Makers of silicon photonic chips need to glue an optical fibre to each side of a chip and test the result, in small and changing batches. Handwork is slow and uneven. They need an automated assembly and test cell with a gantry and a robot arm. It takes chips from trays, aligns two fibres to the facets while the closing gaps are watched, bonds them with UV epoxy, and brings the chip out. An operator fills the trays and handles the fibre spools.

The 5 mm dies come on polished silicon submounts, 16 × 22 × 1.5 mm, in 36 × 40 mm trays. Each pigtail has a 2.5 × 25 mm ferrule, an LC/APC plug and a 52 mm spool. The laboratory is clean, held within 1 K, and has 230 V and 0.5 MPa air. The controls have their own cabinet, and an interlocked guard is fitted on site.

The maker is a small machine builder with ordinary metalworking. Foundries, plastics firms, coaters, electronics assemblers and catalogue suppliers are within reach.

| Target or limit | Value |
|---|---|
| Cells a year | 10 |
| Floor space, axes parked | 1.7 × 1.4 m |
| Work surface height | 750 to 950 mm |
| Mass without cabinet | 1200 kg at most |
| Arm payload and flange | 2 kg, ISO 9409-1-31.5-4-M5 |
| Payload of each fibre aligner | 2 kg |
| Fibre adjustment, one direction at a time | 40 mm along, 80 mm across, 8 mm in height; 2° each way about the tip |
| Smallest step at the fibre tip | 0.2 µm |
| Camera coverage, centred on the chip | 500 × 100 mm, at 400 mm/s |
| Chip travel clear of the fibres | 200 mm |
| Emergency stop | ISO 13850 |
| Repair | every axis by the maker, down to motors and bearings, for ten years |
| Cost of parts | €150,000 a cell |

**Design reasoning**

**Two fibres and one chip**

The hard requirement is two fibre tips held still against a 5 mm die, so I start with what they stand on. The aligners' centres are 320 mm apart. On an aluminium plate 1 K moves them 320 × 0.0236 = 7.6 µm; on granite it is about 2 µm. Each aligner's own reach of 148 mm, in aluminium and steel, still grows about 3 µm towards the chip, so the drift during a cure has to be worked out. A steel table would need stress relief and a large ground face, so I buy a lapped slab, 1350 × 1040 × 180 mm. It weighs 1.35 × 1.04 × 0.18 × 2800 = 708 kg, which takes most of the mass limit but also keeps the bench quiet.

The slab rests on four elastomer pads on a welded frame of 76.2 mm square tube with 6.35 mm walls. Each pad carries about 2.2 kN of its 4 kN. The pads lie 193 mm in from the leg axes, so a rail sees about 420 N m, or 11 MPa. Stiffness matters here, not strength.

For the aligners, six stacked stages are the obvious answer. At 31 mm each they stand 186 mm high, and every stage carries the errors of those below. A hexapod with telescopic legs needs six long, slim actuators. I choose three pairs of crossed slides, each moving the foot of a fixed strut. The struts rise at 45° from a 60 mm radius to a 30 mm radius. Moving the feet together shifts the platform, drawing them inward lifts it, and unequal moves tilt it. Its top is only 150 mm above the slab.

All twelve slides share one cross-section, carriage, 6 × 1 ball screw and 22 mm motor; lengths, foot holes and scale carriers follow the 50 or 100 mm stroke. That is 120 slides a year from one set of fixtures, which the cost aim rewards. With 2 kg at the platform's centre, each foot pushes 19.6 / 3 = 6.5 N. With all of it at the rim of the 180 mm shield, the leverage gives 19.6 × 120 / 90 = 26 N, against 60 N rated.

Play in the joints would be lost at the tip. Each foot therefore has a preloaded ball joint. Each upper hinge has a ground pin pressed into the strut, turning in two flanged bearings that a soft wave washer loads with about 30 N.

The ferrule lies in an open vee under a small pneumatic jaw of 3.5 N. Once the fibre is bonded, the jaw lifts 4 mm and the platform sinks away. A closed collet would have to be drawn off along the fibre. A force-sensing beam behind the finger reports contact. For the test, each pigtail plugs into an adapter whose patch cord runs to the cabinet; the light source and power meter aren't in the model yet and must be chosen.

The submount sits in a channel with 0.1 mm of play a side. Two vacuum grooves, 84 mm² together, hold it with 84 × 0.08 = 6.7 N. Silicon passes 1300 nm light, so an infrared camera watches the gaps from below. The shuttle's slide lies under the chip, so two prisms carry the view 46 mm aside to a bore in the slab.

The shuttle has a 240 mm stroke, 235 mm of it towards the rear. Its motor is folded under the slide on a belt; in line, it would reach 68 mm further towards the arm. Its 200 N is ample for a level chip table: an estimated 1 kg needs 2 N at 2 m/s², before friction.

**Sharing the air above the slab**

A fixed head over a moving table would mean carrying both aligners about, so the head moves. The gantry stands on two granite risers with low windows, in which the aligners' cables drop through the slab.

The bridge weighs about 40 kg. At 2 m/s² it needs 80 N, and the two Y motors give 150 N rated. A single motor on one riser would act about 500 mm off centre. That makes 40 N m, taken by guide blocks only 96 mm apart, so each side gets its own motor and scale. Ball screws could supply the force, but each side would add a nut, bearings, coupling and projecting motor. Ironless linear motors have no such wearing parts. On X, an allowance of 15 kg needs 30 N of 110 N. Z lifts an estimated 5 kg, or 49 N, with a 200 N screw slide, and has a brake because a ball screw can run back.

The lens focuses at 86 mm. In focus, the needle tip is still 26 mm above the fibre axis, so one Z axis serves both.

Head and arm can collide. Zone switches hold the safety relay only while the bridge is to the rear, or while the head is on the left and the arm is parked. When the relay drops, the motor coils are shorted. At 0.5 m/s the bridge then coasts 40 × 0.5 / 180 = 0.11 m, if my estimate of 180 N s/m is right. With 10 mm of relay delay it stops about 30 mm short of the shoulder.

**An arm that can be repaired**

A bought arm would save design work, but its motors and reducers would then depend on one maker's spares for ten years. The repair rule makes me build one from bought servos, belts and strain-wave reducers.

Stretched out, the flange is 574 mm from J2. The payload takes 11 N m there and the links, by estimated mass, about 19 N m: 30 of 48 N m rated. Through 200:1 that is 0.15 N m at a 100 W motor, before losses. J3 needs about 12 of 24 N m. J1 carries no weight; its 27 N m accelerates roughly 1.25 kg m² at about 22 rad/s². The 4.2 N m at J4 and J5 holds 2 kg at 214 mm from the axis, before the wrist's own weight, and J6's 2.5 N m holds it at 127 mm. J2, J3 and J5 have brakes.

The six links are hollow, because wires and air pass through the reducers and trunnions. Milling them from billet wastes metal and cannot reach the undercut rooms in some of them; die-casting tools never pay at ten sets. I sand-cast them in A356, mostly with 1.5° of draft, and machine the seats, joint faces and holes. The reducer locates each pitch joint, and the bearing opposite floats, so the two do not fight.

The arm's covers are sintered in PA12, which needs no tooling. The aligner covers are larger, about 470 mm long, and simple, so they are vacuum-formed in ABS with 3° of draft. Most other made parts are milled aluminium. One symmetrical tool bracket serves both aligners.

**Wires, building and service**

Energy chains of 70 mm radius serve Y and X, and a 50 mm one the shuttle. A rotary feed-through at the flange keeps J6 from winding the outside lines.

The order is stand, slab, infrared camera, shuttle, aligners, fixtures, gantry, arm. Aligners and arm are built and wired aside, then lowered in. To take out an aligner, one frees its six plugs and the gripper's lines, takes off tool bracket, shield and cover, and undoes four screws. An arm belt comes away with its motor, because only the pinion has flanges.

**Against the brief**

- Ten a year: met by processes without costly tooling.
- Floor space: met; 1.44 m wide over the stop button and about 1.2 m deep. The stretched arm reaches some 280 mm past the front feet, so the guard must allow for it or its motion be limited.
- Work height: met, 850 mm.
- Mass: met by estimate: slab 708, risers 92, stand 115, bridge 40 and the rest some 80 make about 1035 kg.
- Arm payload and flange: met for holding, with the tool counted in the 2 kg; full-speed moves to be tested.
- Aligner payload: met at the slides, with 26 of 60 N for a load at the rim, before the platform's own weight; the joints' stiffness under it is to be tested.
- Fibre adjustment: met with the shuttle away, but missed along the fibre with a chip in place: the tip meets the facet after 9.5 mm, which leaves 34.5 of the 40 mm. A gripper finger 5.5 mm shorter would give 15 + 25 = 40 mm, but it also lets the platform come that much nearer the chip holder. Tilted or sideways moves can then run the ferrule into the chip or a vacuum elbow, and the shield into the cover. Before release the controller's limits for such combined moves have to be worked out together with the shorter finger, which the model doesn't have. Pitch is missed there too: the barrel lies 0.1 mm over a submount that reaches 8.5 mm back from the tip, so with its tail going down it touches after 0.1 / 8.5 = 0.7°. The full 2° needs a gap of 8.5 × 0.035 = 0.3 mm: can the buyer's dies stand 0.2 mm higher on their submounts, or is 0.7° enough there? Higher dies would make the glue under the barrel three times as thick, so how far the fibre shifts as it cures must then be tested. The model still has the low dies. Strokes are 50 and 100 mm. For height, the shield stands 10 mm over the cover. A 2° pitch about the tip lowers its far edge 8.3 mm. Full ranges cannot be combined.
- Smallest step: to be tested. One 50 nm count moves the tip by up to roughly 0.1 µm, but friction decides.
- Camera coverage: met, 532 × 126 mm centred on the chip, at up to 500 mm/s. In focus, the needle passes only about 2 mm over the jaw cylinders and would hit a raised one, so the controller must bar such crossings; those limits are still to be set. The full 445 mm of Y is open only with the head left and the arm parked.
- Chip travel: met, 235 mm to the rear.
- Emergency stop: two-channel button and relay; compliance and stopping distance to be tested.
- Repair: met in layout; ten years of spares must be agreed with the suppliers. One ring of each hinge is bonded, so that hinge is renewed as a set.
- Cost: not costed; quotes for the bought parts and castings must come before release. Shared slides, sand castings, formed covers and the common bracket serve it.

The weakest point is cable life. At the ends of the wrist's travel the outside camera cable and the inner loom bend tighter than is usual for long life. That stays open: J5's 120° each way must be cut, or the loops widened, until the bends suit the cables, and both need a flex test. But the loom's 200 V wires and the wrist's earth leads share that bend, so wear could leave the wrist live and give a shock. In the cabinet, the arm's 200 V supply therefore needs a 30 mA residual-current breaker of the type made for servo drives, which trips even when the earth leads have parted. The wiring plan doesn't have it yet; whether it holds against the drives' own leakage has to be checked.

design.py (build123d, millimetres) builds the pieces and their assembly, and ends with product, the parts list, where each made piece names the folder of its shop programs. Part 1 of 5:

FILE: design.py
"""Photonics assembly and test cell: granite bench, linear-motor gantry, two six-axis positioners, a shuttle and a six-axis arm."""
import functools
import math
from bisect import bisect
from collections import defaultdict
from contextlib import contextmanager
from itertools import accumulate, pairwise
from types import SimpleNamespace as Sizes

from build123d import *


YEARLY = 10
LEAD_IN, PRESS, SLIDING_FIT, THREAD_RELIEF = 0.5, 0.02, 0.03, 1.3
PITCH = {2: 0.4, 2.5: 0.45, 3: 0.5, 4: 0.7, 5: 0.8, 6: 1, 8: 1.25, 10: 1.5, 12: 1.75, 16: 2}
CLEARANCE = {2: 2.4, 2.5: 2.9, 3: 3.4, 4: 4.5, 5: 5.5, 6: 6.6, 8: 9, 12: 13.5}
CAP_HEAD = {2: (3.8, 1.5), 2.5: (4.5, 2), 3: (5.5, 2.5), 4: (7, 3), 5: (8.5, 4), 6: (10, 5), 8: (13, 6), 12: (18, 10)}  # ISO 4762: head, key
ALUMINIUM, CAST, SHEET, STEEL, STAINLESS = "aluminium 6061-T6", "aluminium A356", "aluminium 5052-H32", "mild steel S235", "stainless steel 303"
BLACK, BRIGHT, IVORY, GREY = "black anodised", "aluminium", "#dcdad0 paint", "#b4b4b0 paint"

BRACKET_SHEET, BRACKET_RADIUS = 3.04, 4
CHAIN, SMALL_CHAIN = Sizes(width=56, height=30, radius=70, pitch=30, wall=3, screw=4, bridge=4), Sizes(width=12, height=12, radius=50, pitch=16, wall=1.5, screw=3, bridge=3)

# Ball-screw slides, x along the travel: the small size in the positioners, the large one for head and shuttle
SMALL = Sizes(name="Small", width=52, floor=5, wall=27, side=27, top=31, axis=19, carriage=32, gauge=28, rail=(7, 4.8), block=(23, 17, 8), block_holes=(8, 12), guide_screw=2, block_thread=2.5,
              screw=6, lead=1, nut=(12, 15), nut_bore=12.2, nose=10, journal=4, bearing=11, pair=8, tail=("685", 5), coupling=10, motor=(22, 44), mount=3, holes=(12, 28), newtons=(60, 150), finish=BRIGHT)
LARGE = Sizes(name="Large", width=66, floor=7, wall=36, side=11, top=42, axis=25, carriage=50, gauge=38, rail=(9, 6.5), block=(29, 20, 10), block_holes=(10, 15), guide_screw=3, block_thread=3,
              screw=8, lead=2, nut=(16, 22), nut_bore=16.5, nose=14, journal=6, bearing=15, pair=10, tail=("696", 6), coupling=14, motor=(32, 62), mount=4, holes=(18, 38), newtons=(200, 500), finish=BLACK)
TAIL_WALL, BEARING_LIP, COUPLING_ROOM, MOTOR_WALL, OVERRUN = 6, 1, 13, 6, 1
RING_NUT, BEARING_FIT = 2.5, (0.007, 0.01)  # journals k5, seats M6
FLOATING_FIT, FLOAT = 0.012, 0.5  # a floating bearing's journal slides in the inner ring, and its shoulder stands this far off
READ_HEAD, RAIL_LAND, NUT_FLATS, PILOT_WALL, RIDING_HEAD_AT = (20, 7.5), 1, 4, 2, -6
HEAD_SPACER, READ_GAP, SCALE_TAPE, CARRIER_DROP, CARRIER_RISE = 4, 0.8, 0.5, 6.5, 6
FOLDED_DROP, FOLDED_PULLEY, BELT_HOUSING = 42, (2, 8), (52, 11)  # the shuttle's motor lies under its slide
LOWER_TRAVEL, UPPER_TRAVEL, HEAD_TRAVEL, SHUTTLE_TRAVEL = 50, 100, 100, 240

# Gantry; heights count from the slab's top. On a riser x points outward.
RISER, RISER_AT, RISER_WINDOW = (140, 680, 240), (475, 180), (420, 115)
RAIL, RAIL_PITCH, RUNNER = (20, 17.5), 60, (77, 44, 30)  # size 20 profile rail and block
Y_RAIL_AT, RAIL_BED, Y_TRACK = -47, (48, 672, 14), ((9, 65), 648, 36)
Y_CARRIAGE, BRIDGE_AT, Y_RANGE = ((-82, 6), 176, 14), 416, (-445, 0)
BUFFER_AT, FRONT_BUFFER, X_BUFFER, X_BUFFER_AT = (-2, 290), (18, 40), (16, 28), (-37, 46)
CARRIAGE_LEVEL = RISER[2] + RAIL_BED[2] + RUNNER[2]
BEAM_LEVEL = CARRIAGE_LEVEL + Y_CARRIAGE[2]
BEAM, BEAM_FRONT, X_RAIL_AT, X_TRACK, RAIL_SHOULDER = (930, 48, 140), 452, 16, (780, 28, (22, 138)), 3.5
GUSSET, GUSSET_FLANGE, GUSSET_RIB = (70, 117, 148), 12, 22
SADDLE_AT, X_RANGE, SADDLE, APRON = 98, (-398, 202), (170, (-30, 48), 12), ((-42, -30), 19)
SADDLE_LEVEL = BEAM[2] + RUNNER[2]
HEAD_SLIDE_AT, HEAD_STANDS_AT, LENS_OUT, LENS = (34, 145), 30, 40, (32, (-150, 82))
Y_CHAIN_AT, X_CHAIN_AT = (582, 48, 214), (-205, 88, 42)

# Positioners; x points away from the shuttle
POSITIONER_AT, POSITIONER_BASE = (160, 265), 10
POSITIONER_OUTLINE = [(-74, -206, 14), (5, -92, 142), (-40, 0, 240), (5, 92, 142), (-74, 206, 14), (-45, 120, 60), (-500, 0, -405), (-45, -120, 60)]
HOOD_RIM, HOOD_CROWN, HOOD_ARCH, HOOD_CREASE, HOOD_WALL, HOOD_DRAFT, HOOD_OPENING = 3, 140, 476, 85, 2.5, 3, (98, 148)
STACKS = [((90, 0), 180, -90, 0), ((-25, 75), 0, 90, 120), ((-25, -75), 0, -90, 240)]  # place, headings of lower and upper slide, and of the strut
FOOT_CIRCLE, HINGE_CIRCLE, BALL_LEVEL, STRUT_ANGLE = 60, 30, 88, 45
STRUT = (FOOT_CIRCLE - HINGE_CIRCLE) / math.cos(math.radians(STRUT_ANGLE))
HINGE_LEVEL = BALL_LEVEL + STRUT * math.sin(math.radians(STRUT_ANGLE))
FORK, FORK_GAP, STRUT_EYE, HINGE_BEARING, HINGE_FLANGE = (18, 13), 8, 7, (4, 9, 4), (10.3, 1)
PLATFORM_TOP, SHIELD = 150, (180, 3.04)
FERRULE, FERRULE_LEVEL, FIBRE_TIP, JAW_STROKE = (2.5, 25), 187.2, -148, 4
HOOD_POSTS = {"End": (-10, 220), "Side": (76, 196)}
# Shuttle
SHUTTLE_AT, SHUTTLE_STANDS_AT, SHUTTLE_BASE, SHUTTLE_CHAIN_AT, BEAM_WINDOW = (380, 95), 115, ((-38, 54), (75, 518), 10), (48, 178, 45), -46
DIE, SUBMOUNT, GLUE_LINE, BOND_AT, SIGHT_HOLE, PRISM = (5, 0.7), (16, 22, 1.5), 0.1, 8, 4.5, 12.5

# Arm. In each link x runs along it, and y is the axis of its pitch joints; the drives lie on +y, the cables on -y.
ARM_AT, ARM_HEADING, ARM_POSE = (178, -96), 90, (-160, 43, 98, 0, 39, 20)
ARM_RANGES = ((-240, 240), (-120, 120), (0, 160), (-200, 200), (-120, 120), (-360, 360))
ARM_DRIVES = ((27, 82, 300, False), (48, 107, 150, True), (24, 70, 300, True), (4.2, 8.3, 450, False), (4.2, 9.9, 450, True), (2.5, 8.3, 720, False))  # N m rated, peak, deg/s, brake
SHOULDER_HEIGHT, UPPER_ARM, ELBOW_OFFSET, FOREARM, WRIST = 295, 230, 50, 270, 70
FOOT, FOOT_BOLTS, FOOT_HEIGHT, BASE_HEIGHT, BASE_BACK, BASE_DECK = 160, 135, 16, 150, -72, (109, 118)
DRAFT, COVER_WALL, PILOT = 1.5, 2.4, 2
BASE_SPACER = 22  # keeps the J1 pinion 4.5 under the cast ceiling
ELBOW_SPACER, SMALL_SPACER, MOTOR_DISC = 14, 10, 4.5
BASE_OUTLINE = [(0, 0, 60), (-39, -61, 11), (39, -61, 11)]
# The shoulder's fork stays as cast, so its cheeks and its floor stand well clear of the upper arm
SHOULDER_OUTLINE, SHOULDER_CHEEK, SHOULDER_SEAT = [(0, SHOULDER_HEIGHT, 58), (0, 205, 47)], (45, 62), 52
SHOULDER_DIP = [(-75, 182), (0, 238), (75, 220)]
UPPER_OUTLINE, UPPER_CHEEK, UPPER_SLOT = [(0, 0, 46), (140, -72, -58), (UPPER_ARM, 0, 47), (115, -245, 300)], (33, 43), 168
UPPER_FIN, FIN_WIDTH, FIN_ROOT = [(148, -49, 3), (155, -41, 3), (141, -24, -4), (146, -8, 2), (118, -12, 2)], 8, -24  # the stop rib under each cheek of the upper arm
ELBOW_ROWS = [(-61, 16, 24, 4, 2), (-60, 4, 36, 15, 2.6), (-57, -10, 50, 25, 3.3), (-51, -26, 62, 31, 3.8), (-38, -43, 72, 34, 4), (-20, -53, 77, 35, 4), (0, -55, 79, 36, 4.3), (18, -49, 80, 39, 5),
              (36, -35, 81, 44, 7), (53, -14, 81, 45, 8)]  # x, underside, top, half width, fullness
ELBOW_SIDE, ELBOW_FRONT, ELBOW_RELIEF, ELBOW_PLUG = (32, 45), 50, 56, (34, -31)
FOREARM_OUTLINE, FOREARM_CHEEK, FOREARM_ROOT, FOREARM_SLOT, FOREARM_SEAM = [(50, -36, 2), (FOREARM, 0, 32), (50, 29, 2)], (24, 30), (51, 58), 209, 120
WRIST_ROWS = [(-59, -6, 6, 5, 2), (-57, -14, 14, 11, 2.2), (-51, -23, 23, 18, 2.5), (-40, -30, 30, 22, 2.8), (-24, -34, 34, 24, 3), (0, -35, 35, 25, 3), (24, -33, 33, 24, 2.8),
              (40, -30, 30, 22, 2.4), (52, -26, 26, 20, 2)]
WRIST_SIDE, WRIST_NOSE, WRIST_FLOOR, WRIST_BACK, NOSE_WIDTH = 23, 59, 48, -24, 57
J1_MOTOR, J2_MOTOR, J3_MOTOR, J4_MOTOR, J5_MOTOR = (0, -43), (3, 203), (140, 19), (24, 0), (180, -2)
CABLE_BOX, CABLE_BOX_SEAM = [(BASE_BACK, 4), (-140, 4), (-140, 92), (-84, 146), (BASE_BACK, 146)], 69
HAND_BOX = ((102, 182), 50, (32, 76))

# Bench
WORK_HEIGHT, SLAB, PAD = 850, (1350, 1040, 180), (60, 160, 15)
FRAME, TUBE, BRACE, FOOT_PLATE, LEG_FOOT, BRACE_LEVEL = (1372, 1062), (76.2, 6.35, 9.5), (50.8, 3.175, 5), 15.88, 62, 200
BORES = [(-540, 288, 55), (-3, 36, 52), (0, -182, 55), (183, -391, 80)]
HIDDEN_BORES = [(-445, 265, 56), (445, 265, 56), (590, 345, 56)]
CAMERA_BORE = 60
SHELF, SHELF_AT, UPRIGHT = (250, 126, 8), (193, 492, 130), (160, 35, -50)
TRAY, TRAY_AT, TRAY_GRID = (450, 150, 10), (-131, -420), 25
NEST, NEST_AT, CHIP_TRAY, TRAY_KEY = (200, 140, 22), (382, -426), (36, 40, 10), 5

# ---------------------------------------------------------------- Features

ADD, CUT, KEEP = Mode.ADD, Mode.SUBTRACT, Mode.INTERSECT
WAYS = {"+x": (1, 0, 0), "-x": (-1, 0, 0), "+y": (0, 1, 0), "-y": (0, -1, 0), "+z": (0, 0, 1), "-z": (0, 0, -1)}
HERE = Location()
pieces, open_threads = {}, []


def piece(name, **entry):
    """Enters a piece in the parts list, with the threads that its function cuts."""
    def enter(function):
        @functools.cache
        def make():
            open_threads.append([])
            part = function()
            if threads := open_threads.pop():
                entry["threads"] = threads
            return part
        make.name, make.entry = name, entry
        return make
    return enter


def made(name, material=ALUMINIUM, finish=BLACK):
    return piece(name, folder=name.lower().replace(" ", "_"), material=material, finish=finish)


def bought(name, what, grams=None, finish="steel", material="steel C45"):
    return piece(name, bought=what, finish=finish, material=material, **({"grams": grams} if grams else {}))


def thread(d, start, end, male=False, pitch=None):
    if open_threads:
        open_threads[-1].append({"male": male, "d": d, "pitch": pitch or PITCH[d], "from": [round(v, 3) for v in start], "to": [round(v, 3) for v in end]})


def ends(span):
    """A span is (from, to), or one length that is centred."""
    return sorted(span) if isinstance(span, tuple) else (-span / 2, span / 2)


def across(along, level):
    """The sketch plane across an axis; its coordinates are the other two, in the order x, y, z."""
    return {"x": Plane.YZ.offset(level), "y": Plane.XZ.offset(-level), "z": Plane.XY.offset(level)}[along]


def facing(way, level, at=(0, 0)):
    """The place on a face whose z points out of it."""
    plane = across(way[1], level)
    return Plane(plane.from_local_coords(at), plane.x_dir, WAYS[way]).location


def lying(at, out, along):
    """The place at a point whose z is out and whose x is along."""
    return Plane(at, WAYS.get(along, along), WAYS.get(out, out)).location


def grid(us, vs):
    return [(u, v) for u in us for v in vs]


def corners(u, v, at=(0, 0)):
    return grid((at[0] - u / 2, at[0] + u / 2), (at[1] - v / 2, at[1] + v / 2))


def row(count, pitch, middle=0):
    return [middle + (k - (count - 1) / 2) * pitch for k in range(count)]


def polar(r, angle, at=(0, 0)):
    return at[0] + r * math.cos(math.radians(angle)), at[1] + r * math.sin(math.radians(angle))


def circle_of(count, d, first=0, at=(0, 0)):
    return [polar(d / 2, first + 360 * k / count, at) for k in range(count)]


def prism(points, span, along="z", mode=ADD):
    """An extruded polygon; a corner (u, v, r) is rounded."""
    low, high = ends(span)
    with BuildSketch(across(along, low)) as sketch:
        Polygon(*[p[:2] for p in points], align=None)
        for u, v, r in (p for p in points if len(p) > 2 and p[2]):
            fillet(sketch.vertices().sort_by_distance((u, v, 0))[0], r)
    extrude(sketch.sketch, high - low, dir=WAYS["+" + along], mode=mode)


def block(x, y, z, r=0, along="z", mode=ADD):
    """A block whose edges along one axis have the radius r."""
    spans = {"x": x, "y": y, "z": z}
    span = spans.pop(along)
    (u0, u1), (v0, v1) = map(ends, spans.values())
    prism([(u0, v0, r), (u1, v0, r), (u1, v1, r), (u0, v1, r)], span, along, mode)


def rod(d, span, at=(0, 0), along="z", mode=ADD):
    low, high = ends(span)
    with BuildSketch(across(along, low)) as sketch:
        with Locations(*(at if isinstance(at, list) else [at])):
            Circle(d / 2)
    extrude(sketch.sketch, high - low, dir=WAYS["+" + along], mode=mode)


def pocket(x, y, z, r=0, along="z"):
    block(x, y, z, r, along, CUT)


def hole(d, span, at=(0, 0), along="z"):
    rod(d, span, at, along, CUT)


def hexagon(flats, span, along="z", mode=ADD):
    prism(circle_of(6, flats / math.cos(math.pi / 6)), span, along, mode)


def turned(profile, places=(HERE,), mode=ADD):
    """A profile of (diameter, z), revolved about the z of each place."""
    with BuildSketch(Plane.XZ) as sketch:
        Polygon(*[(d / 2, z) for d, z in profile], align=None)
    solid = revolve(sketch.sketch, Axis.Z, mode=Mode.PRIVATE)
    add([place * solid for place in places], mode=mode)


def seat(d, depth, place, lead=LEAD_IN):
    """A bored seat with its lead-in."""
    turned([(0, 0), (0, -depth), (d, -depth), (d, -lead), (d + 2 * lead, 0)], [place], CUT)


def tapped(d, depth, places, through=False, pitch=None):
    """Tapped holes; under a blind one the tap drill goes on for two pitches."""
    step = pitch or PITCH[d]
    core, floor = round(d - step, 2 if d < 3 else 1), depth + 2 * step
    turned([(0, 0), *([(0, -depth)] if through else [(0, -floor), (core, -floor), (core, -depth)]), (d, -depth), (d, 0)], places, CUT)
    for place in places:
        thread(d, place.position, (place * Pos(0, 0, -depth)).position, pitch=step)


def reamed(d, depth, places, through=False):
    """Dowel holes with their lead-in; under a blind one the drill goes on."""
    core, floor = round(d - 0.2, 1), depth + 1.5
    turned([(0, 0), *([(0, -depth)] if through else [(0, -floor), (core, -floor), (core, -depth)]), (d, -depth), (d, -0.3), (d + 0.6, 0)], places, CUT)


def stud(d, start, end, pitch=None):
    rod(d, (start, end))
    thread(d, (0, 0, start), (0, 0, end), True, pitch)


def relieved_stud(d, tip, shoulder):
    """A turned thread that points down, with its chamfer and its relief groove."""
    core, run_out, c = round(d - 1.4 * PITCH[d], 1), shoulder - THREAD_RELIEF, PITCH[d] / 2
    turned([(0, tip), (d - 2 * c, tip), (d, tip + c), (d, run_out), (core, run_out), (core, shoulder), (0, shoulder)])
    thread(d, (0, 0, run_out), (0, 0, tip), True)


def band(circles, inset=0):
    """The outline that runs anticlockwise round circles (u, v, r); a negative r is a hollow."""
    circles = [(u, v, r - inset) for u, v, r in circles]
    turns = []
    for (u, v, r), (u2, v2, r2) in zip(circles, circles[1:] + circles[:1]):
        turns.append(math.degrees(math.atan2(v2 - v, u2 - u) - math.acos((r - r2) / math.hypot(u2 - u, v2 - v))))
    edges = []
    for k, (*at, r) in enumerate(circles):
        sweep = (turns[k] - turns[k - 1]) % 360 - 360 * (r < 0)
        *next_at, next_r = circles[(k + 1) % len(circles)]
        edges.append(Edge.make_three_point_arc(*(polar(r, turns[k - 1] + sweep * part, at) for part in (0, 0.5, 1))))
        edges.append(Edge.make_line(polar(r, turns[k], at), polar(next_r, turns[k], next_at)))
    return Wire(edges)


def plate(circles, span, along="z", inset=0, mode=ADD):
    low, high = ends(span)
    extrude(across(along, low) * Face(band(circles, inset)), high - low, dir=WAYS["+" + along], mode=mode)


def lofted(circles, stations, along="y", inset=0, mode=ADD):
    """A body through sections (level, inset) of one outline, straight from each to the next."""
    add(Solid.make_loft([across(along, level) * band(circles, inset + more) for level, more in stations], ruled=True), mode=mode)


def oval(x, low, high, half, fullness):
    """A section across x. A fullness of 2 is an ellipse, and 8 nearly square; both halves lean in from y = 0 by the draft."""
    middle, rise, lean, edges = (low + high) / 2, (high - low) / 2, math.tan(math.radians(DRAFT)) * half, []
    turns = [k * math.pi / 400 for k in range(401)]
    outs = [math.sin(t) ** (2 / fullness) if 0 < k < 400 else 0 for k, t in enumerate(turns)]
    for side in (half, -half):
        fine = [Vector(x, side * out, middle + (rise - lean * out) * math.copysign(abs(math.cos(t)) ** (2 / fullness), math.cos(t))) for t, out in zip(turns, outs)]
        run = [0, *accumulate((b - a).length for a, b in pairwise(fine))]
        spots = [(bisect(run, s := run[-1] * k / 16) - 1, s) for k in range(1, 16)]
        points = [fine[0], *(fine[i] + (fine[i + 1] - fine[i]) * ((s - run[i]) / (run[i + 1] - run[i])) for i, s in spots), fine[-1]]
        edges.append(Edge.make_spline(points, [Vector(0, way * side, -lean).normalized() * (run[-1] / 16) for way in (1, -1)], parameters=list(range(17)), scale=False))
    return Wire(edges)


def flowing(rows, count=20):
    """A smooth body along x, lofted at even steps on curves that pass through the rows and never overshoot them."""
    steps = [math.hypot(b[0] - a[0], max(abs(v - u) for u, v in zip(a[1:4], b[1:4]))) for a, b in pairwise(rows)]
    rates = [[(v - u) / h for u, v in zip(a, b)] for (a, b), h in zip(pairwise(rows), steps)]
    slopes = [rates[0], *([2 * p * q / (p + q) if p * q > 0 else 0 for p, q in zip(a, b)] for a, b in pairwise(rates)), rates[-1]]
    starts, sections = [0, *accumulate(steps)], []
    for n in range(count):
        s = n * starts[-1] / (count - 1)
        k = min(bisect(starts, s), len(steps)) - 1
        t, h = (s - starts[k]) / steps[k], steps[k]
        sections.append(oval(*((1 + 2 * t) * (1 - t) ** 2 * a + t * (1 - t) ** 2 * h * p + t * t * (3 - 2 * t) * b + t * t * (t - 1) * h * q
                               for a, b, p, q in zip(rows[k], rows[k + 1], slopes[k], slopes[k + 1]))))
    return Solid.make_loft(sections)


def cap_screw(d, length, strong=False):
    """Stainless A2-70, or black class 12.9 if strong. Screws in drives and on moving links are set with medium thread locker."""
    return socket_screw(d, length, strong)


@functools.cache
def socket_screw(d, length, strong):
    @piece(f"{'Drive screw' if strong else 'Screw'} M{d}x{length}", bought=f"ISO4762 M{d}x{length}" + " class 12.9" * strong, finish="blackened steel" if strong else "stainless steel")
    def make_screw():
        head, key = CAP_HEAD[d]
        with BuildPart() as screw:
            turned([(0, -length), (0.76 * d, -length), (d, 0.12 * d - length), (d, 0), (head, 0), (head, 0.9 * d), (0.9 * head, d), (0, d)])
            hexagon(key, (0.45 * d, d), mode=CUT)
        return screw.part
    return make_screw


class Screws:
    """A pattern of cap screws whose heads face one way. Their threads begin at level, and they clamp grip."""

    def __init__(self, d, length, grip, way="+z", level=0, points=(), strong=False):
        self.d, self.length, self.grip, self.strong = d, length, grip, strong
        self.mouths = [facing(way, level, point) for point in points]

    def at(self, *places):
        moved = Screws(self.d, self.length, self.grip, strong=self.strong)
        moved.mouths = [place * mouth for place in places for mouth in self.mouths]
        return moved

    def where(self, wanted):
        some = self.at()
        some.mouths = [mouth for mouth in self.mouths if wanted(mouth.position)]
        return some

    def clear(self, sink=0, d=None):
        """Clearance holes, with counterbores that are sink deep."""
        d, wide = d or CLEARANCE[self.d], CAP_HEAD[self.d][0] + (1 if self.d > 3 else 0.5)
        top = [(wide, self.grip), (wide, self.grip + sink)] if sink else []
        turned([(0, 0), (d, 0), (d, self.grip), *top, (0, self.grip + sink)], self.mouths, CUT)

    def slot(self, play, angle=0):
        for mouth in self.mouths:
            with BuildSketch(Plane(mouth)) as sketch:
                SlotCenterToCenter(play, CLEARANCE[self.d], rotation=angle)
            extrude(sketch.sketch, self.grip, mode=CUT)

    def tap(self, through=0):
        tapped(self.d, through or round(self.length - self.grip + 1.6 * PITCH[self.d], 1), self.mouths, bool(through))


class Dowels:
    """A pattern of dowels. Half of each is pressed into the piece under level, and half locates the piece over it."""

    def __init__(self, d, length, way="+z", level=0, points=()):
        self.d, self.length = d, length
        self.mouths = [facing(way, level, point) for point in points]

    def at(self, *places):
        return self.of([place * mouth for place in places for mouth in self.mouths])

    def turned_over(self):
        """The same dowels, pressed into the piece over level."""
        return self.of([mouth * Rot(180, 0, 0) for mouth in self.mouths])

    def of(self, mouths):
        some = Dowels(self.d, self.length)
        some.mouths = mouths
        return some

    def press(self):
        reamed(self.d - PRESS, self.length / 2, self.mouths)

    def slip(self, through=0):
        reamed(self.d + PRESS, through or self.length / 2 + 0.5, self.turned_over().mouths, bool(through))

    def slip_and_slot(self, through=0):
        """For two dowels far apart along x: the first locates in a hole, and the second clocks in a slot."""
        self.of(self.mouths[:1]).slip(through)
        with BuildSketch(Plane(self.mouths[1])) as sketch:
            SlotCenterToCenter(2, self.d + 2 * PRESS)
        extrude(sketch.sketch, through or self.length / 2 + 0.5, mode=CUT)


# ---------------------------------------------------------------- Parts that several groups use

@functools.cache
def dowel(d, length):
    @piece(f"Dowel {d}x{length}", bought=f"ISO2338 {d}x{length}")
    def make_dowel():
        with BuildPart() as pin:
            turned([(0, 0), (0.8 * d, 0), (d, 0.1 * d), (d, length - 0.1 * d), (0.8 * d, length), (0, length)])
        return pin.part
    return make_dowel


def hose_fitting(name, hose, barb=False):
    @bought(name, f"push-in fitting M5 for {hose} mm hose" + ", with an inner barb for 2 mm hose" * barb, finish="nickel", material="brass C360")
    def make_fitting():
        with BuildPart() as fitting:
            hexagon(8, (0, 5))
            rod(hose + 3.6, (5, 14))
            stud(5, 0, -4)
            if barb:
                turned([(0, -4), (1.4, -4), (1.4, -5.5), (1.8, -5.5), (1.2, -8), (0, -8)])
            hole(0.9 if barb else 2, (-8, 14))
        return fitting.part
    return make_fitting


make_hose_fitting, make_air_inlet, make_air_outlet = hose_fitting("Hose fitting", 4), hose_fitting("Air inlet", 4, True), hose_fitting("Air outlet", 3, True)
HOSE_MOUTH, HOSE_BARB, PLUG_LENGTH = Pos(0, 0, 14), facing("-z", -8), 31


@bought("Panel socket", "M8 panel socket, 8 poles, solder cups", None, "nickel", "brass C360")
def make_panel_socket():
    with BuildPart() as socket:
        hexagon(11, (0, 2))
        stud(8, 0, -7)
        stud(8, 2, 6, 1)
    return socket.part


@bought("Cable plug", "M8 cable plug, 8 poles, screened", None, "nickel", "brass C360")
def make_cable_plug():
    with BuildPart() as plug:
        turned([(0, 2), (11, 2), (11, 15), (9.5, 15), (9.5, 24), (7, PLUG_LENGTH), (0, PLUG_LENGTH)])
        tapped(8, 6, [facing("-z", 2)], True, 1)
    return plug.part


def tie_mount(name, side):
    @bought(name, f"self-adhesive cable tie mount {side} x {side}", finish="black plastic", material="PA6")
    def make_mount():
        with BuildPart() as mount:
            block(side, side, (0, 0.8), 1)
            block(10, 10, (0, 3), 1)
            pocket(4, 10, (0.8, 2.2))
        return mount.part
    return make_mount


make_tie_mount, make_large_tie_mount = tie_mount("Tie mount", 10), tie_mount("Large tie mount", 25)


TIE_SADDLE, TIE_EAR = 4.4, (6.5, 9)
TIE_SCREW = Screws(3, 6, 2, "+z", 0, [TIE_EAR])


def tie_saddle(name, what, threaded):
    @bought(name, what, finish="black plastic", material="PA6")
    def make_saddle():
        with BuildPart() as saddle:
            block(10, 10, (0, TIE_SADDLE), 1)
            pocket(5, 10, (0.8, TIE_SADDLE - 1))
            block(tuple(row(2, 6, TIE_EAR[0])), (0, TIE_EAR[1]), (0, 0.8))
            rod(7, (0, 4 if threaded else TIE_SCREW.grip), TIE_EAR)
            tapped(3, 4, [facing("-z", 0, TIE_EAR)], True) if threaded else TIE_SCREW.clear()
        return saddle.part
    return make_saddle


make_tie_saddle, make_tapped_tie_saddle = tie_saddle("Tie saddle", "cable tie mount for an M3 screw", False), tie_saddle("Tapped tie saddle", "cable tie mount with M3 brass insert", True)
EARTH_SCREW, BOND_SCREW = Screws(4, 8, 0.5, "+z", 0, [(0, 0)]), Screws(3, 6, 0.4, "+z", 0, [(0, 0)])
make_earth_washer = bought("Earth washer", "serrated lock washer DIN 6798 A 4.3", finish="zinc steel", material="spring steel")(lambda: ring(4.3, 8, EARTH_SCREW.grip))
make_bond_washer = bought("Bond washer", "serrated lock washer DIN 6798 A 3.2", finish="zinc steel", material="spring steel")(lambda: ring(3.2, 6, BOND_SCREW.grip))


def angle_bracket(b):
    """A bent bracket: its leg lies on a wall at y = 0 and rises; its shelf lies on z = 0 and reaches out along +y."""
    t, bend = BRACKET_SHEET, BRACKET_SHEET + BRACKET_RADIUS
    with BuildPart() as bracket:
        rod(2 * bend, b.shelf, (bend, bend), "x")
        hole(2 * BRACKET_RADIUS, b.shelf, (bend, bend), "x")
        block(b.shelf, (0, bend), (0, bend), mode=KEEP)
        block(b.shelf, (bend, b.reach), (0, t))
        block(b.leg, (0, t), (bend, b.rise))
        hole(CLEARANCE[5], (0, t), b.bolts, "y")
        for d, points, threaded in b.holes:
            tapped(d, t, [Pos(*point, t) for point in points], True) if threaded else hole(d, (0, t), points)
    return bracket.part


def bracket_screws(b, way="+y"):
    return Screws(5, 10, BRACKET_SHEET, way, BRACKET_SHEET * (way == "-y"), b.bolts)


def energy_chain(name, c, lower, upper):
    """A closed chain: its bend is centred over the origin, and both runs go along +x; the lower one lies on z = 0."""
    middle = c.radius + c.height / 2

    def run(height, width, mode=ADD):
        with BuildSketch(Plane.XZ) as side:
            with Locations((0, middle)):
                Circle(c.radius + height / 2)
                Circle(c.radius - height / 2, mode=CUT)
                Rectangle(200, 400, align=(Align.MIN, Align.CENTER), mode=CUT)
            for z, length in ((middle - c.radius, lower), (middle + c.radius, upper)):
                with Locations((length / 2, z)):
                    Rectangle(length, height)
        return extrude(side.sketch, width / 2, both=True, mode=mode)

    @bought(f"{name} chain", c.what, finish="black plastic", material="PA6")
    def make_chain():
        count = round(math.pi * c.radius / c.pitch)
        seams = [Pos(0, 0, middle) * Rot(0, -180 * k / count, 0) * Pos(0, 0, c.radius) for k in range(count + 1)]
        seams += [Pos(x, 0, middle + way * c.radius) for way, length in ((-1, lower), (1, upper)) for x in range(c.pitch, length - 5, c.pitch)]
        with BuildPart() as seam:
            block(1.6, c.width + 2, c.height + 2)
            pocket(1.6, c.width - c.wall, c.height - c.wall)
        with BuildPart() as chain:
            run(c.height, c.width)
            run(c.height - 2 * c.wall, c.width - 2 * c.wall, CUT)
            add([place * seam.part for place in seams], mode=CUT)
        return chain.part

    return Sizes(make=make_chain, size=c, fixed=Pos(lower, 0, 0), moving=Pos(upper, 0, 2 * c.radius))


def chain_end(c):
    """The chain's end link; the cables are tied to the bridge on its floor."""
    with BuildPart() as end:
        block((0, 1.2 * c.pitch), c.width, (0, c.wall))
        prism([(0, 0), (0.35 * c.pitch, 0), (0.2 * c.pitch, c.height), (0, c.height)], c.width, "y")
        pocket((0, c.pitch), c.width - 2 * c.wall, (c.wall, c.height))
        block(tuple(row(2, 2 * c.bridge + 1, c.pitch / 2)), c.height / 3, (0, c.wall + c.bridge))
        pocket(tuple(row(2, 2 * c.bridge - 2, c.pitch / 2)), c.height / 3, (c.wall, c.wall + c.bridge - 1.2))
        c.screws.clear()
    return end.part


CHAIN.screws, SMALL_CHAIN.screws = Screws(4, 8, 3, "+z", 0, [(28, -21), (28, 21)]), Screws(3, 6, 1.5, "+z", 0, [(15, 0)])
CHAIN.what, SMALL_CHAIN.what = (f"closed energy chain {c.width} x {c.height} with its two end links" for c in (CHAIN, SMALL_CHAIN))
CHAIN.make_end = bought("Chain end", CHAIN.what, finish="black plastic", material="PA6")(lambda: chain_end(CHAIN))
SMALL_CHAIN.make_end = bought("Small chain end", SMALL_CHAIN.what, finish="black plastic", material="PA6")(lambda: chain_end(SMALL_CHAIN))


# ---------------------------------------------------------------- Ball-screw slides

def ring(inside, outside, width):
    with BuildPart() as part:
        rod(outside, (0, width))
        hole(inside, (0, width))
    return part.part


def bearing(name, what, bore, outside, width):
    """The inner and the outer ring of a ball bearing."""
    split = bore + 0.32 * (outside - bore)
    more = {"material": "bearing steel 100Cr6", "finish": "steel"}
    return (piece(f"{name} inner ring", bought=what, **more)(lambda: ring(bore, split, width)),
            piece(f"{name} outer ring", bought=what, **more)(lambda: ring(split + 0.1, outside, width)))


def slide_family(s):
    """The pieces that all slides of one size share."""
    deck, half, (motor_d, motor_l) = s.floor + s.block[2], s.width / 2 - 3, s.motor
    length = 8 + 4 * s.guide_screw
    grip = length - s.block_thread + 0.5  # the screws end 0.5 short of the threads in the blocks: MGN7C M2 x 2.5, MGN9C M3 x 3
    block_screws = Screws(s.guide_screw, length, grip, "+z", s.block[2], corners(*s.block_holes))
    s.nut_seat = s.nut[1] - s.carriage / 2
    s.rails = [Rot(0, 0, turn) * Pos(0, s.gauge / 2, s.floor) for turn in (0, 180)]
    s.block_screws = block_screws.at(*s.rails)
    s.motor_screws = Screws(3, 8, 3, "+z", 0, [(motor_d / 2 + 4, 0), (-motor_d / 2 - 4, 0)])
    s.bearing_wall = BEARING_LIP + s.pair
    s.drive_end = s.bearing_wall + COUPLING_ROOM + MOTOR_WALL
    s.head_level = 15 if s is SMALL else 4
    s.head_screws = Screws(2, 14, READ_HEAD[1] + HEAD_SPACER, "+y", s.width / 2, [(-6, s.head_level), (6, s.head_level)])
    s.carrier_screws = Screws(2, 8, 4, "+y", half, grid(row(2, s.carriage - 10), [s.wall - CARRIER_DROP + 3]))
    s.guide = f"miniature ball guide MGN{s.rail[0]}C, preloaded"
    s.ball_screw = f"ground ball screw {s.screw} x {s.lead} with preloaded nut {s.nut[0]} mm, nose M{s.nose} x 1, spanner flats"
    motor = f"DC servo motor {motor_d} mm 24 V {12 if s is SMALL else 60} W" + " with holding brake" * (s is LARGE)
    s.fixed_bearing = bearing(f"{s.name} fixed bearing", f"paired angular-contact bearing {s.journal} x {s.bearing} x {s.pair}", s.journal, s.bearing, s.pair)
    s.tail_bearing = bearing(f"{s.name} tail bearing", f"ball bearing {s.tail[0]}ZZ C3, {s.tail[1]} x {s.bearing} x 5", s.tail[1], s.bearing, TAIL_WALL - BEARING_LIP)

    @made(f"{s.name} carriage", finish=s.finish)
    def make_carriage():
        with BuildPart() as carriage:
            block(s.carriage, 2 * half, (deck, s.top), 3)
            block(s.carriage, s.gauge - s.block[1] - 1, (deck - 2, deck))
            pocket((-s.carriage, NUT_FLATS - s.carriage / 2), s.nut[0] + 16, (0, s.top), 3.5)  # room for the spanner on the nut
            hole(s.nut_bore, (-s.carriage / 2, s.nut_seat), (0, s.axis), "x")
            tapped(s.nose, s.carriage / 2 - s.nut_seat, [facing("-x", s.nut_seat, (0, s.axis))], True, 1)
            s.block_screws.clear(s.top - deck - grip)
            Screws(s.mount, 2 * s.mount + 2, 1, "+z", s.top, corners(*s.holes)).tap()
            s.carrier_screws.tap()
            if s is LARGE:
                RIDING_HEAD_SCREWS.tap()
            else:
                UPPER.dowels.at(Pos(0, 0, s.top) * Rot(0, 0, 90)).press()
        return carriage.part

    @bought(f"{s.name} guide block", s.guide, 2 * s.rail[0] - 3)
    def make_block():
        with BuildPart() as runner:
            block(s.block[0], s.block[1], (1.5, s.block[2]))
            pocket(s.block[0], s.rail[0] + 0.1, (0, s.rail[1] + 0.05))
            block_screws.tap(s.block_thread)
        return runner.part

    @bought(f"{s.name} ball nut", s.ball_screw, round(s.nut[0] ** 2 * s.nut[1] / 190))
    def make_nut():
        d, long = s.nut
        with BuildPart() as nut:
            rod(d, (-long, 0))
            for way in (1, -1):
                pocket((way * (d / 2 - 1), way * d), d, (-long, NUT_FLATS - 0.5 - long))
            stud(s.nose, 0, 8, 1)
            hole(s.screw + 0.1, (-long, 8))
        return nut.part

    @piece(f"{s.name} lock nut", bought=f"precision lock nut M{s.journal} x 0.5", finish="steel", material="steel C45")
    def make_lock_nut():
        with BuildPart() as nut:
            hexagon(s.journal + 3, (0.5, 3))
            rod(s.journal + 2, (0, 0.5))
            tapped(s.journal, 3, [Pos(0, 0, 3)], True, 0.5)
        return nut.part

    @bought(f"{s.name} ring nut", f"threaded retaining ring M{s.bearing + 1} x 0.5, slotted")
    def make_ring_nut():
        with BuildPart() as nut:
            stud(s.bearing + 1, RING_NUT, 0, 0.5)
            hole(s.bearing - 2, (0, RING_NUT))
            pocket(s.bearing + 2, 1, (RING_NUT - 0.8, RING_NUT))
        return nut.part

    @bought(f"{s.name} coupling", f"bellows coupling {s.coupling} x 13 with clamp hubs", None, BRIGHT, ALUMINIUM)
    def make_coupling():
        with BuildPart() as coupling:
            d = s.coupling
            turned([(0, 0), (d, 0), (d, 4), (d - 2, 4.8), (d, 5.7), (d - 2, 6.5), (d, 7.3), (d - 2, 8.2), (d, 9), (d, 13), (0, 13)])
            hole(s.journal - 1, (0, 13))
            hole(1.5, (0, d), grid([0.32 * d], (2, 11)), "y")  # the sockets of its two clamp screws
        return coupling.part

    @bought(f"{s.name} slide motor", motor, round(motor_d ** 2 * motor_l / 300))
    def make_motor():
        with BuildPart() as case:
            block(motor_d + 16, motor_d, (0, 3), 3)
            turned([(0, -1.5), (s.bearing + 1.95, -1.5), (s.bearing + 1.95, 1), (motor_d - 0.4, 1), (motor_d - 0.4, motor_l - 12), (motor_d - 10, motor_l - 12),
                    (motor_d - 10, motor_l - 10), (motor_d - 4, motor_l - 10), (motor_d - 4, motor_l), (0, motor_l)])
            block((motor_d / 2 - 6, motor_d / 2), 9, (motor_l - 9, motor_l - 2))
            hole(s.journal - 0.9, (-2, 4))
            hole(motor_d - 8, (4, motor_l - 15))
            s.motor_screws.clear()
        return case.part

    @bought(f"{s.name} slide rotor", motor, round(motor_d ** 2 * motor_l / 1200), "copper")
    def make_rotor():
        with BuildPart() as rotor:
            (shaft_with_flat if s is LARGE else rod)(s.journal - 1, (-8, 5))
            rod(motor_d - 9, (4.1, motor_l - 15.1))
        return rotor.part

    s.make_carriage, s.make_block, s.make_nut, s.make_lock_nut = make_carriage, make_block, make_nut, make_lock_nut
    s.make_ring_nut, s.make_coupling, s.make_motor, s.make_rotor = make_ring_nut, make_coupling, make_motor, make_rotor
    return make_carriage


def slide(name, s, travel, feet, riding_head=False, raised=False):
    """The pieces whose length follows the travel. A short slide's scale rides on the carriage, in a carrier; a long one's lies on the body, and its read head rides.
    The long one ends at its fixed bearing, and is driven by a belt."""
    end = (travel + s.carriage) // 2 + OVERRUN
    nose = end + (s.bearing_wall + RING_NUT if riding_head else s.drive_end)
    rail_length, d, pitch = 2 * end - 8, s.guide_screw, {7: 15, 9: 20}[s.rail[0]]  # the hole pitch of MGN7 and MGN9 rails
    rail_screws = Screws(d, 2 * d + 2, s.rail[1] - d - 0.3, "+z", 0, grid(row((rail_length - 10) // pitch + 1, pitch), [0]))
    foot_screws = Screws(s.mount, 2 * s.mount + 2, s.floor - s.mount, "+z", 0, grid(feet, row(2, s.holes[0])))
    dowels = Dowels(3, 8, "+z", 0, [(feet[0], 0), (feet[-1], 0)])
    side, scale_face, scale_length = s.width / 2 - 3, s.width / 2 + HEAD_SPACER - READ_GAP, travel + 12
    tape = (scale_length, (scale_face - SCALE_TAPE, scale_face), (s.wall + 0.5, s.top - 0.5))

    @made(f"{name} slide body", finish=s.finish)
    def make_body():
        with BuildPart() as body:
            block((-end - TAIL_WALL, nose), s.width, (0, s.wall), 2)
            pocket(2 * end, s.width - 5, (s.floor + RAIL_LAND, s.wall), 3.5)
            for way in (1, -1):  # each rail is pushed against an edge of the land between them
                pocket(2 * end, (way * (s.gauge - s.rail[0]) / 2, way * (s.width - 5) / 2), (s.floor, s.floor + RAIL_LAND), 3.5)
            if s.side < s.wall:
                pocket(2 * end, s.width, (s.side, s.wall))
            if not riding_head:
                pocket((end + s.bearing_wall + RING_NUT, nose - PILOT_WALL), s.motor[0] + 1, (s.axis - s.bearing, s.wall), 3.5)  # open over both hubs of the coupling
                seat(s.bearing + 2, MOTOR_WALL, facing("+x", nose, (0, s.axis)))
            hole(s.bearing - 2, (end, end + BEARING_LIP), (0, s.axis), "x")
            hole(s.bearing - 1.5, (-end - BEARING_LIP, -end), (0, s.axis), "x")
            mouth = facing("+x", end + s.bearing_wall + RING_NUT, (0, s.axis))
            tapped(s.bearing + 1, RING_NUT + 0.8, [mouth], pitch=0.5)
            seat(s.bearing - BEARING_FIT[1], s.pair - 1.8, mouth * Pos(0, 0, -RING_NUT - 1.8), 0.2)
            seat(s.bearing - BEARING_FIT[1], TAIL_WALL - BEARING_LIP, facing("-x", -end - TAIL_WALL, (0, s.axis)))
            s.motor_screws.at(facing("+x", nose, (0, s.axis))).tap(0 if riding_head else MOTOR_WALL)
            rail_screws.at(*s.rails).tap(s.floor)
            foot_screws.clear(s.mount + RAIL_LAND)
            (dowels.slip_and_slot if riding_head else dowels.slip)(s.floor + RAIL_LAND)
            if not riding_head:
                pocket((-end - TAIL_WALL, end + s.drive_end), (side - 0.5, s.width), (s.wall - CARRIER_DROP - 0.5, s.wall))  # the scale's carrier runs in this rebate
                s.head_screws.tap(2.5 if s.head_level > s.floor else 0)
        return body.part

    @bought(f"{name} guide rail", s.guide, round(rail_length * s.rail[0] * s.rail[1] / 150))
    def make_rail():
        with BuildPart() as rail:
            block(rail_length, s.rail[0], (0, s.rail[1]))
            rail_screws.clear(d + 0.3)
        return rail.part

    @bought(f"{name} ball screw", s.ball_screw, round(end * s.screw ** 2 / 75))
    def make_spindle():
        with BuildPart() as spindle:
            rod(s.screw, (FLOAT - end - BEARING_LIP, end + BEARING_LIP))
            rod(s.tail[1] - FLOATING_FIT, (-end - TAIL_WALL, -end))
            chamfer(spindle.edges().sort_by(Axis.Z)[0], 0.3)
            rod(s.journal + BEARING_FIT[0], (end, end + s.bearing_wall - 1))
            stud(s.journal, end + s.bearing_wall - 1, end + s.bearing_wall + 3.4, 0.5)
            if riding_head:
                shaft_with_flat(s.journal - 1, (end, nose + FOLDED_PULLEY[1]))
            else:
                rod(s.journal - 1, (end, end + s.bearing_wall + 9))
        return spindle.part

    @bought(f"{name} scale", f"absolute linear tape scale {scale_length} mm, with limit marks", None, "gold")
    def make_scale():
        with BuildPart() as strip:
            if riding_head:
                block(tuple(row(2, scale_length, RIDING_HEAD_AT)), (s.width / 2, s.width / 2 + 0.2), (2, 10))
            else:
                block(*tape)
        return strip.part

    @made(f"{name} scale carrier", finish=s.finish)
    def make_carrier():
        """The scale is bonded over its whole length, against the ledge of a milled seat. A raised carrier passes over the walls of the next slide."""
        low = s.wall - CARRIER_DROP
        with BuildPart() as carrier:
            if raised:
                half = [(s.carriage / 2, low), (s.carriage / 2, tape[2][0], 3.5), (scale_length / 2, tape[2][0]), (scale_length / 2, s.top + CARRIER_RISE)]
                prism(half + [(-x, *rest) for x, *rest in half[::-1]], (side, scale_face), "y")
            else:
                block(scale_length, (side, scale_face), (low, tape[2][1]))
            pocket(*tape)
            s.carrier_screws.clear(scale_face - side - s.carrier_screws.grip)
        return carrier.part

    return Sizes(size=s, travel=travel, end=end, nose=nose, riding_head=riding_head, foot_screws=foot_screws, dowels=dowels, rail_screws=rail_screws.at(*s.rails),
                 make_body=make_body, make_rail=make_rail, make_spindle=make_spindle, make_scale=make_scale, make_carrier=make_carrier)


def slide_read_head(s):
    with BuildPart() as head:
        block(READ_HEAD[0], (s.width / 2, s.width / 2 + READ_HEAD[1]), (s.head_level - 3, s.top - 0.5), 1.5, "y")
        s.head_screws.clear()
    return head.part


RIDING_HEAD = Pos(RIDING_HEAD_AT, HEAD_SPACER - 3, LARGE.top + 0.5) * Rot(0, 180, 0)
RIDING_HEAD_SCREWS = Screws(2, 16, READ_HEAD[1] + HEAD_SPACER, "+y", LARGE.width / 2 - 3, grid(row(2, 12, RIDING_HEAD_AT), [LARGE.top - 3.5]))
make_head_spacer = piece("Head spacer", bought="spacer sleeve 5 x 2.2 x 4", material=ALUMINIUM, finish=BRIGHT)(lambda: ring(2.2, 5, HEAD_SPACER))
make_small_carriage, make_large_carriage = slide_family(SMALL), slide_family(LARGE)
SMALL.make_head = bought("Small read head", "absolute optical read head 5 V, 50 nm, BiSS-C on RS-422, with limit flags", 5, "black plastic", ALUMINIUM)(lambda: slide_read_head(SMALL))
LARGE.make_head = bought("Large read head", "absolute optical read head 5 V, 100 nm, BiSS-C on RS-422, with limit flags", 12, "black plastic", ALUMINIUM)(lambda: slide_read_head(LARGE))
LOWER, UPPER = slide("Lower", SMALL, LOWER_TRAVEL, row(2, 64)), slide("Upper", SMALL, UPPER_TRAVEL, row(2, SMALL.holes[1]), raised=True)
HEAD, SHUTTLE = slide("Head", LARGE, HEAD_TRAVEL, (-64, -2)), slide("Shuttle", LARGE, SHUTTLE_TRAVEL, (-115, 0, 80), True)
make_lower_slide_body, make_upper_slide_body = LOWER.make_body, UPPER.make_body
make_head_slide_body, make_shuttle_slide_body = HEAD.make_body, SHUTTLE.make_body
make_lower_scale_carrier, make_upper_scale_carrier, make_head_scale_carrier = LOWER.make_carrier, UPPER.make_carrier, HEAD.make_carrier


# ---------------------------------------------------------------- Gantry: guides and linear motors

GUIDE = "profile rail guide size 20, preloaded ball blocks with end wipers"
Y_MOTOR, X_MOTOR = "ironless linear motor, 75 N, 260 N peak, 2.5 A", "ironless linear motor, 110 N, 400 N peak, 2.5 A"
ALONG_Y = Rot(0, 0, 90)
Y_RAIL_PLACE = Pos(Y_RAIL_AT, 0, RISER[2] + RAIL_BED[2]) * ALONG_Y
Y_RAIL_SCREWS = Screws(5, 35, 9 + RAIL_BED[2], "+z", -RAIL_BED[2], grid(row(11, RAIL_PITCH), [0]))
X_RAIL_SCREWS, X_RAIL_PLACE = Screws(5, 20, 9, "+z", 0, grid(row(15, RAIL_PITCH), [0])), Pos(0, X_RAIL_AT, BEAM[2])
RUNNER_SCREWS = Screws(5, 12, 6.5, "+z", RUNNER[2], corners(36, 32))
Y_RUNNERS, X_RUNNERS = ([place * Rot(0, 0, turn) * Pos(x, 0, 0) for turn in (180, 0)] for place, x in ((Y_RAIL_PLACE, 48), (X_RAIL_PLACE, 45)))
Y_TRACK_SCREWS = Screws(4, 45, Y_TRACK[2] - 3, "+z", RISER[2], grid([59], row(6, 126)))
X_TRACK_SCREWS = Screws(5, 60, BEAM[1], "+y", 0, grid(row(6, 144), [31]))
Y_COIL_SCREWS = Screws(4, 16, 9, "+z", CARRIAGE_LEVEL, grid([-4], row(3, 44)))
X_COIL_SCREWS = Screws(4, 16, 7, "+z", SADDLE_LEVEL, grid(row(3, 60), [-17]))
RISER_SCREWS = Screws(12, 180, 156, "-z", 0, corners(70, 500))

GUSSET_FOOT_SCREWS = Screws(6, 22, GUSSET_FLANGE, "+z", 0, grid((-25, 25), row(4, 22, BRIDGE_AT - BEAM_FRONT - 33)))
GUSSET_BEAM_SCREWS = Screws(6, 22, GUSSET_FLANGE, "-y", 0, grid((-25, 25), row(4, 28, 74)))
GUSSETS = [Pos(way * (RISER_AT[0] + Y_RAIL_AT), 0, 0) for way in (-1, 1)]
HANGER_SCREWS = Screws(4, 16, 8, "-x", Y_CARRIAGE[0][0], grid((-11, 11), [CARRIAGE_LEVEL + 7]))
HANGER_AT, SCALE_LEVEL, COIL_LEAD, X_COIL_LEAD = 66, 208, (-3, 22), (74, -17)
READER_SCREWS = Screws(3, 12, 8, "+z", 0, [(-9, 0), (9, 0)])
Y_READER, X_READER = facing("-x", Y_CARRIAGE[0][0], (0, SCALE_LEVEL)), Pos(30, 47, BEAM[2] + 10.5)
# Head and arm share their room: the head can meet the shoulder from Y -301 down and from X -175 up. The safety relay holds only while a zone switch
# sees its strip: Y over -150, or X under -227. From 0.5 m/s the 40 kg bridge runs 10 mm until its coils are shorted, and coasts 110 mm against
# their 180 N s/m, so it stands by Y -270; the saddle stands by X -201
# The beam shares its room with the arm too. The X switch counts only together with the arm controller's parked output: the arm leans forward,
# with J1 within 10 degrees of ARM_PARKED, so that the shoulder's narrow side faces the beam
ARM_PARKED = -180
ZONE_EDGE, ZONE_STRIP, ZONE_GAP, ZONE_LEVEL, ZONE_TRACK, ZONE_SWITCH = (-227, -150), (186, 10, 3.04), 1, 229, 33, 50
X_ZONE_STRIP = Pos(SADDLE_AT + ZONE_EDGE[0] - ZONE_STRIP[0] / 2, ZONE_TRACK, BEAM[2])
Y_ZONE_STRIP = facing("-x", -RISER[0] / 2, (BRIDGE_AT - RISER_AT[1] + HANGER_AT + ZONE_EDGE[1] + ZONE_STRIP[0] / 2, ZONE_LEVEL))
X_ZONE_SWITCH, Y_ZONE_SWITCH = (face * Pos(0, 0, ZONE_STRIP[2] + ZONE_GAP) for face in (Pos(0, ZONE_TRACK, BEAM[2]), facing("-x", -RISER[0] / 2, (0, ZONE_LEVEL))))
X_ZONE_NUT, Y_ZONE_NUT = Pos(0, ZONE_TRACK, SADDLE_LEVEL + SADDLE[2]), facing("-x", Y_CARRIAGE[0][0] - 8, (0, ZONE_LEVEL))


def stop_screws(way):
    return Screws(6, 25, 12, way, WAYS[way][1] * RISER[1] / 2, corners(40, 36, (-10, 200)))


def profile_rail(length, screws):
    with BuildPart() as rail:
        block(length, RAIL[0], (0, RAIL[1]))
        for way in (1, -1):
            prism([(way * 10, 5), (way * 7.5, 7.5), (way * 7.5, 11), (way * 10, 13.5)], length, "x", CUT)
        screws.clear(RAIL[1] - 9)
    return rail.part


make_y_rail = bought("Y rail", GUIDE)(lambda: profile_rail(RAIL_BED[1], Y_RAIL_SCREWS))
make_x_rail = bought("X rail", GUIDE)(lambda: profile_rail(880, X_RAIL_SCREWS))


@bought("Rail cap", "bolt cap C5 for a size 20 profile rail", finish="#3f7a5c plastic", material="acetal (POM)")
def make_rail_cap():
    """It is tapped in flush, so that the wipers pass over it."""
    d = CAP_HEAD[5][0] + 1 + 2 * PRESS
    with BuildPart() as cap:
        turned([(0, RAIL[1]), (d, RAIL[1]), (d, RAIL[1] - 2), (d - 0.6, RAIL[1] - 2.4), (0, RAIL[1] - 2.4)])
    return cap.part


@bought("Runner block", GUIDE)
def make_runner_block():
    half = [(10.05, 0), (10.05, 5.1), (7.6, 7.55), (7.6, 10.95), (10.05, 13.4), (10.05, RAIL[1] + 0.05)]
    with BuildPart() as runner:
        block(51, RUNNER[1], (4.6, RUNNER[2]))
        block(RUNNER[0], RUNNER[1] - 1, (4.6, RUNNER[2] - 1), 2, "x")
        prism(half + [(-y, z) for y, z in half[::-1]], RUNNER[0], "x", CUT)
        turned([(0, 0), (7, 0), (7, 3), (4, 4), (4, 5), (6, 6.5), (6, 7.5), (3.5, 9), (0, 9)], [facing("+x", RUNNER[0] / 2, (0, 24))])  # grease nipple
        RUNNER_SCREWS.tap()
    return runner.part


@bought("Y magnet track", Y_MOTOR, finish="#a39688 nickel")
def make_y_magnet_track():
    (inner, outer), length, height = Y_TRACK
    top = RISER[2] + height
    with BuildPart() as track:
        block((inner, outer), length, (RISER[2], top))
        pocket((inner, 50), length, (top - 23, top - 13))
        for y in row(4, 126):
            pocket((inner, outer - 11), (y - 0.3, y + 0.3), (top - 0.5, top))
        Y_TRACK_SCREWS.clear(3)
        yoke_screws = [(59, y) for k, y in enumerate(row(36, 18)) if k % 7]
        rod(7, (top, top + 1), yoke_screws)
        hole(3.2, (top - 1, top + 1), yoke_screws)
    return track.part


@bought("Y coil", Y_MOTOR, 420, "black paint", ALUMINIUM)
def make_y_coil():
    with BuildPart() as coil:
        block((-14, 6), 120, (RISER[2] + 6, CARRIAGE_LEVEL))
        block((6, 48), 116, (RISER[2] + 13.8, RISER[2] + 22.2))
        Y_COIL_SCREWS.tap()
    return coil.part


@bought("X magnet track", X_MOTOR, 12000, "#6e6452 nickel")
def make_x_magnet_track():
    length, depth, (low, high) = X_TRACK
    with BuildPart() as track:
        block(length, (-depth, 0), (low, high))
        pocket(length, (-19, -9), (low + 20, high))
        X_TRACK_SCREWS.tap()
        for x in row(26, length / 26):  # the ends of its magnets
            pocket((x - 4, x + 4), (-depth + 2, -19), (high - 1, high))
        yoke_screws = grid(row(8, 100), [-4.5])
        rod(7, (high, high + 1), yoke_screws)
        hole(3.2, (high - 1, high + 1), yoke_screws)
    return track.part


@bought("X coil", X_MOTOR, 800, "black paint", ALUMINIUM)
def make_x_coil():
    with BuildPart() as coil:
        block(160, (-27, -7), (BEAM[2], SADDLE_LEVEL))
        block(156, (-18.2, -9.8), (46, BEAM[2]))
        X_COIL_SCREWS.tap()
    return coil.part


@bought("Y scale", "steel scale on its carrier, 20 um pitch, with end clamps and limit magnets", finish="stainless steel")
def make_y_scale():
    face, end = -RISER[0] / 2, RISER[1] / 2 - 2
    with BuildPart() as strip:
        block((face - 2, face), 2 * end, tuple(row(2, 22, SCALE_LEVEL)))
        for way in (1, -1):
            block((face - 5, face), (way * (end - 9), way * end), tuple(row(2, 22, SCALE_LEVEL)), 1, "x")
            hole(4, (face - 5, face - 4), grid([way * (end - 4.5)], row(2, 14, SCALE_LEVEL)), "x")
    return strip.part


@bought("X scale", "steel tape scale, 20 um pitch, with limit magnets", finish="gold")
def make_x_scale():
    with BuildPart() as strip:
        block((-290, 350), (40, 48), (BEAM[2], BEAM[2] + 0.5))
    return strip.part


@bought("Gantry read head", "optical read head 5 V, 0.1 um, RS-422, with two limit sensors", 12, "gold", ALUMINIUM)
def make_gantry_read_head():
    with BuildPart() as head:
        block(36, 14, (-9.2, 0), 1)
        READER_SCREWS.tap()
    return head.part


@bought("Zone switch", "inductive safety switch M8 x 1, 24 V, 2 mm range, two outputs, with its cable", 20, "nickel", "brass C360")
def make_zone_switch():
    with BuildPart() as switch:
        stud(8, ZONE_SWITCH - 5, 0, 1)
        rod(6.5, (0, ZONE_SWITCH))
    return switch.part


@made("Zone strip", STEEL, "black paint")
def make_zone_strip():
    with BuildPart() as strip:
        block(*ZONE_STRIP[:2], (0, ZONE_STRIP[2]), 1)
    return strip.part


def rubber_buffer(name, d, length, joules):
    @bought(name, f"polyurethane buffer {d} x {length}, 95 Shore A, {joules} J, with M5 stud", finish="black rubber", material="rubber")
    def make_rubber_buffer():
        with BuildPart() as buffer:
            turned([(0, 0), (d, 0), (d, length - 4), (d - 4, length), (0, length)])
            stud(5, 0, -8)
        return buffer.part
    return make_rubber_buffer


# The Y buffers sit on the end stops; the long front ones stop the bridge short of the parked arm.
# The X buffers sit on the gussets' ribs, and meet the apron 4 mm beyond each end of its 600 mm.
make_buffer, make_front_buffer, make_x_buffer = rubber_buffer("Buffer", 12, 12, 4), rubber_buffer("Front buffer", *FRONT_BUFFER, 15), rubber_buffer("X buffer", *X_BUFFER, 9)
X_BUFFER_SEATS = [facing(way, WAYS[way][0] * GUSSET_RIB / 2, X_BUFFER_AT) for way in ("+x", "-x")]


# ---------------------------------------------------------------- Gantry: made parts

@bought("Riser", "lapped granite bridge with bonded steel inserts", 46000, "#4a4843 granite", "granite")
def make_riser():
    with BuildPart() as riser:
        block(RISER[0], RISER[1], (0, RISER[2]))
        chamfer(riser.edges().group_by(Axis.Z)[-1].filter_by(Axis.Y), 3)
        pocket(RISER[0], RISER_WINDOW[0], (0, RISER_WINDOW[1]))
        for screws in (Y_RAIL_SCREWS.at(Y_RAIL_PLACE), Y_TRACK_SCREWS, stop_screws("+y"), stop_screws("-y"), RISER_SCREWS, bracket_screws(Y_TROUGH).at(Y_TROUGH.place)):
            screws.tap()  # each thread lies in a bonded steel insert
    return riser.part


@made("Rail bed", finish=BRIGHT)
def make_rail_bed():
    width, length, height = RAIL_BED
    with BuildPart() as bed:
        block(length, (19 - width, 19), (-height, 0))
        block(length, (19 - width, -RAIL[0] / 2), (0, RAIL_SHOULDER))
        Y_RAIL_SCREWS.clear()
    return bed.part


@made("End stop")
def make_end_stop():
    face = RISER[1] / 2
    with BuildPart() as stop:
        prism([(-55, 168, 3), (35, 168, 3), (35, 276, 3), (12, 276, 9), (12, 299, 3), (-14, 299, 3), (-14, 272, 9), (-55, 272, 3)], (face, face + 12), "y")
        stop_screws("+y").clear()
        tapped(5, 12, [facing("-y", face, BUFFER_AT)], True)
    return stop.part


@made("Y carriage")
def make_y_carriage():
    with BuildPart() as carriage:
        block(Y_CARRIAGE[0], Y_CARRIAGE[1], (CARRIAGE_LEVEL, BEAM_LEVEL), 3)
        RUNNER_SCREWS.at(*Y_RUNNERS).clear(7.5)
        Y_COIL_SCREWS.clear(5)
        for y in (-COIL_LEAD[1], COIL_LEAD[1]):
            pocket((COIL_LEAD[0] - 5, 20), (y - 5, y + 5), (CARRIAGE_LEVEL, BEAM_LEVEL), 4.9)
        tapped(6, Y_CARRIAGE[2], [Pos(Y_RAIL_AT + x, y, BEAM_LEVEL) for x, y in grid((-25, 25), row(7, 22))], True)
        HANGER_SCREWS.at(Pos(0, HANGER_AT, 0), Pos(0, -HANGER_AT, 0)).tap()
    return carriage.part


@made("Read head hanger")
def make_read_head_hanger():
    with BuildPart() as hanger:
        block((Y_CARRIAGE[0][0] - 8, Y_CARRIAGE[0][0]), 36, (SCALE_LEVEL - 14, BEAM_LEVEL), 3, "x")
        HANGER_SCREWS.clear()
        READER_SCREWS.at(Y_READER).clear()
        tapped(8, 8, [Y_ZONE_NUT], True, 1)
    return hanger.part


@made("Gusset")
def make_gusset():
    (width, reach, height), t = GUSSET, GUSSET_FLANGE
    with BuildPart() as gusset:
        prism([(-reach, 0), (0, 0), (0, height), (-t, height), (-t, t, 9), (-reach, t)], width, "x")
        prism([(-reach, 0), (0, 0), (0, height), (-t, height), (-reach, t)], GUSSET_RIB, "x")
        GUSSET_FOOT_SCREWS.clear()
        GUSSET_BEAM_SCREWS.clear()
        tapped(5, GUSSET_RIB, X_BUFFER_SEATS[:1], True)
    return gusset.part


BEAM_POCKET, BEAM_RIB = (120, 37, (40, 122)), 8  # the magnet track covers the pockets
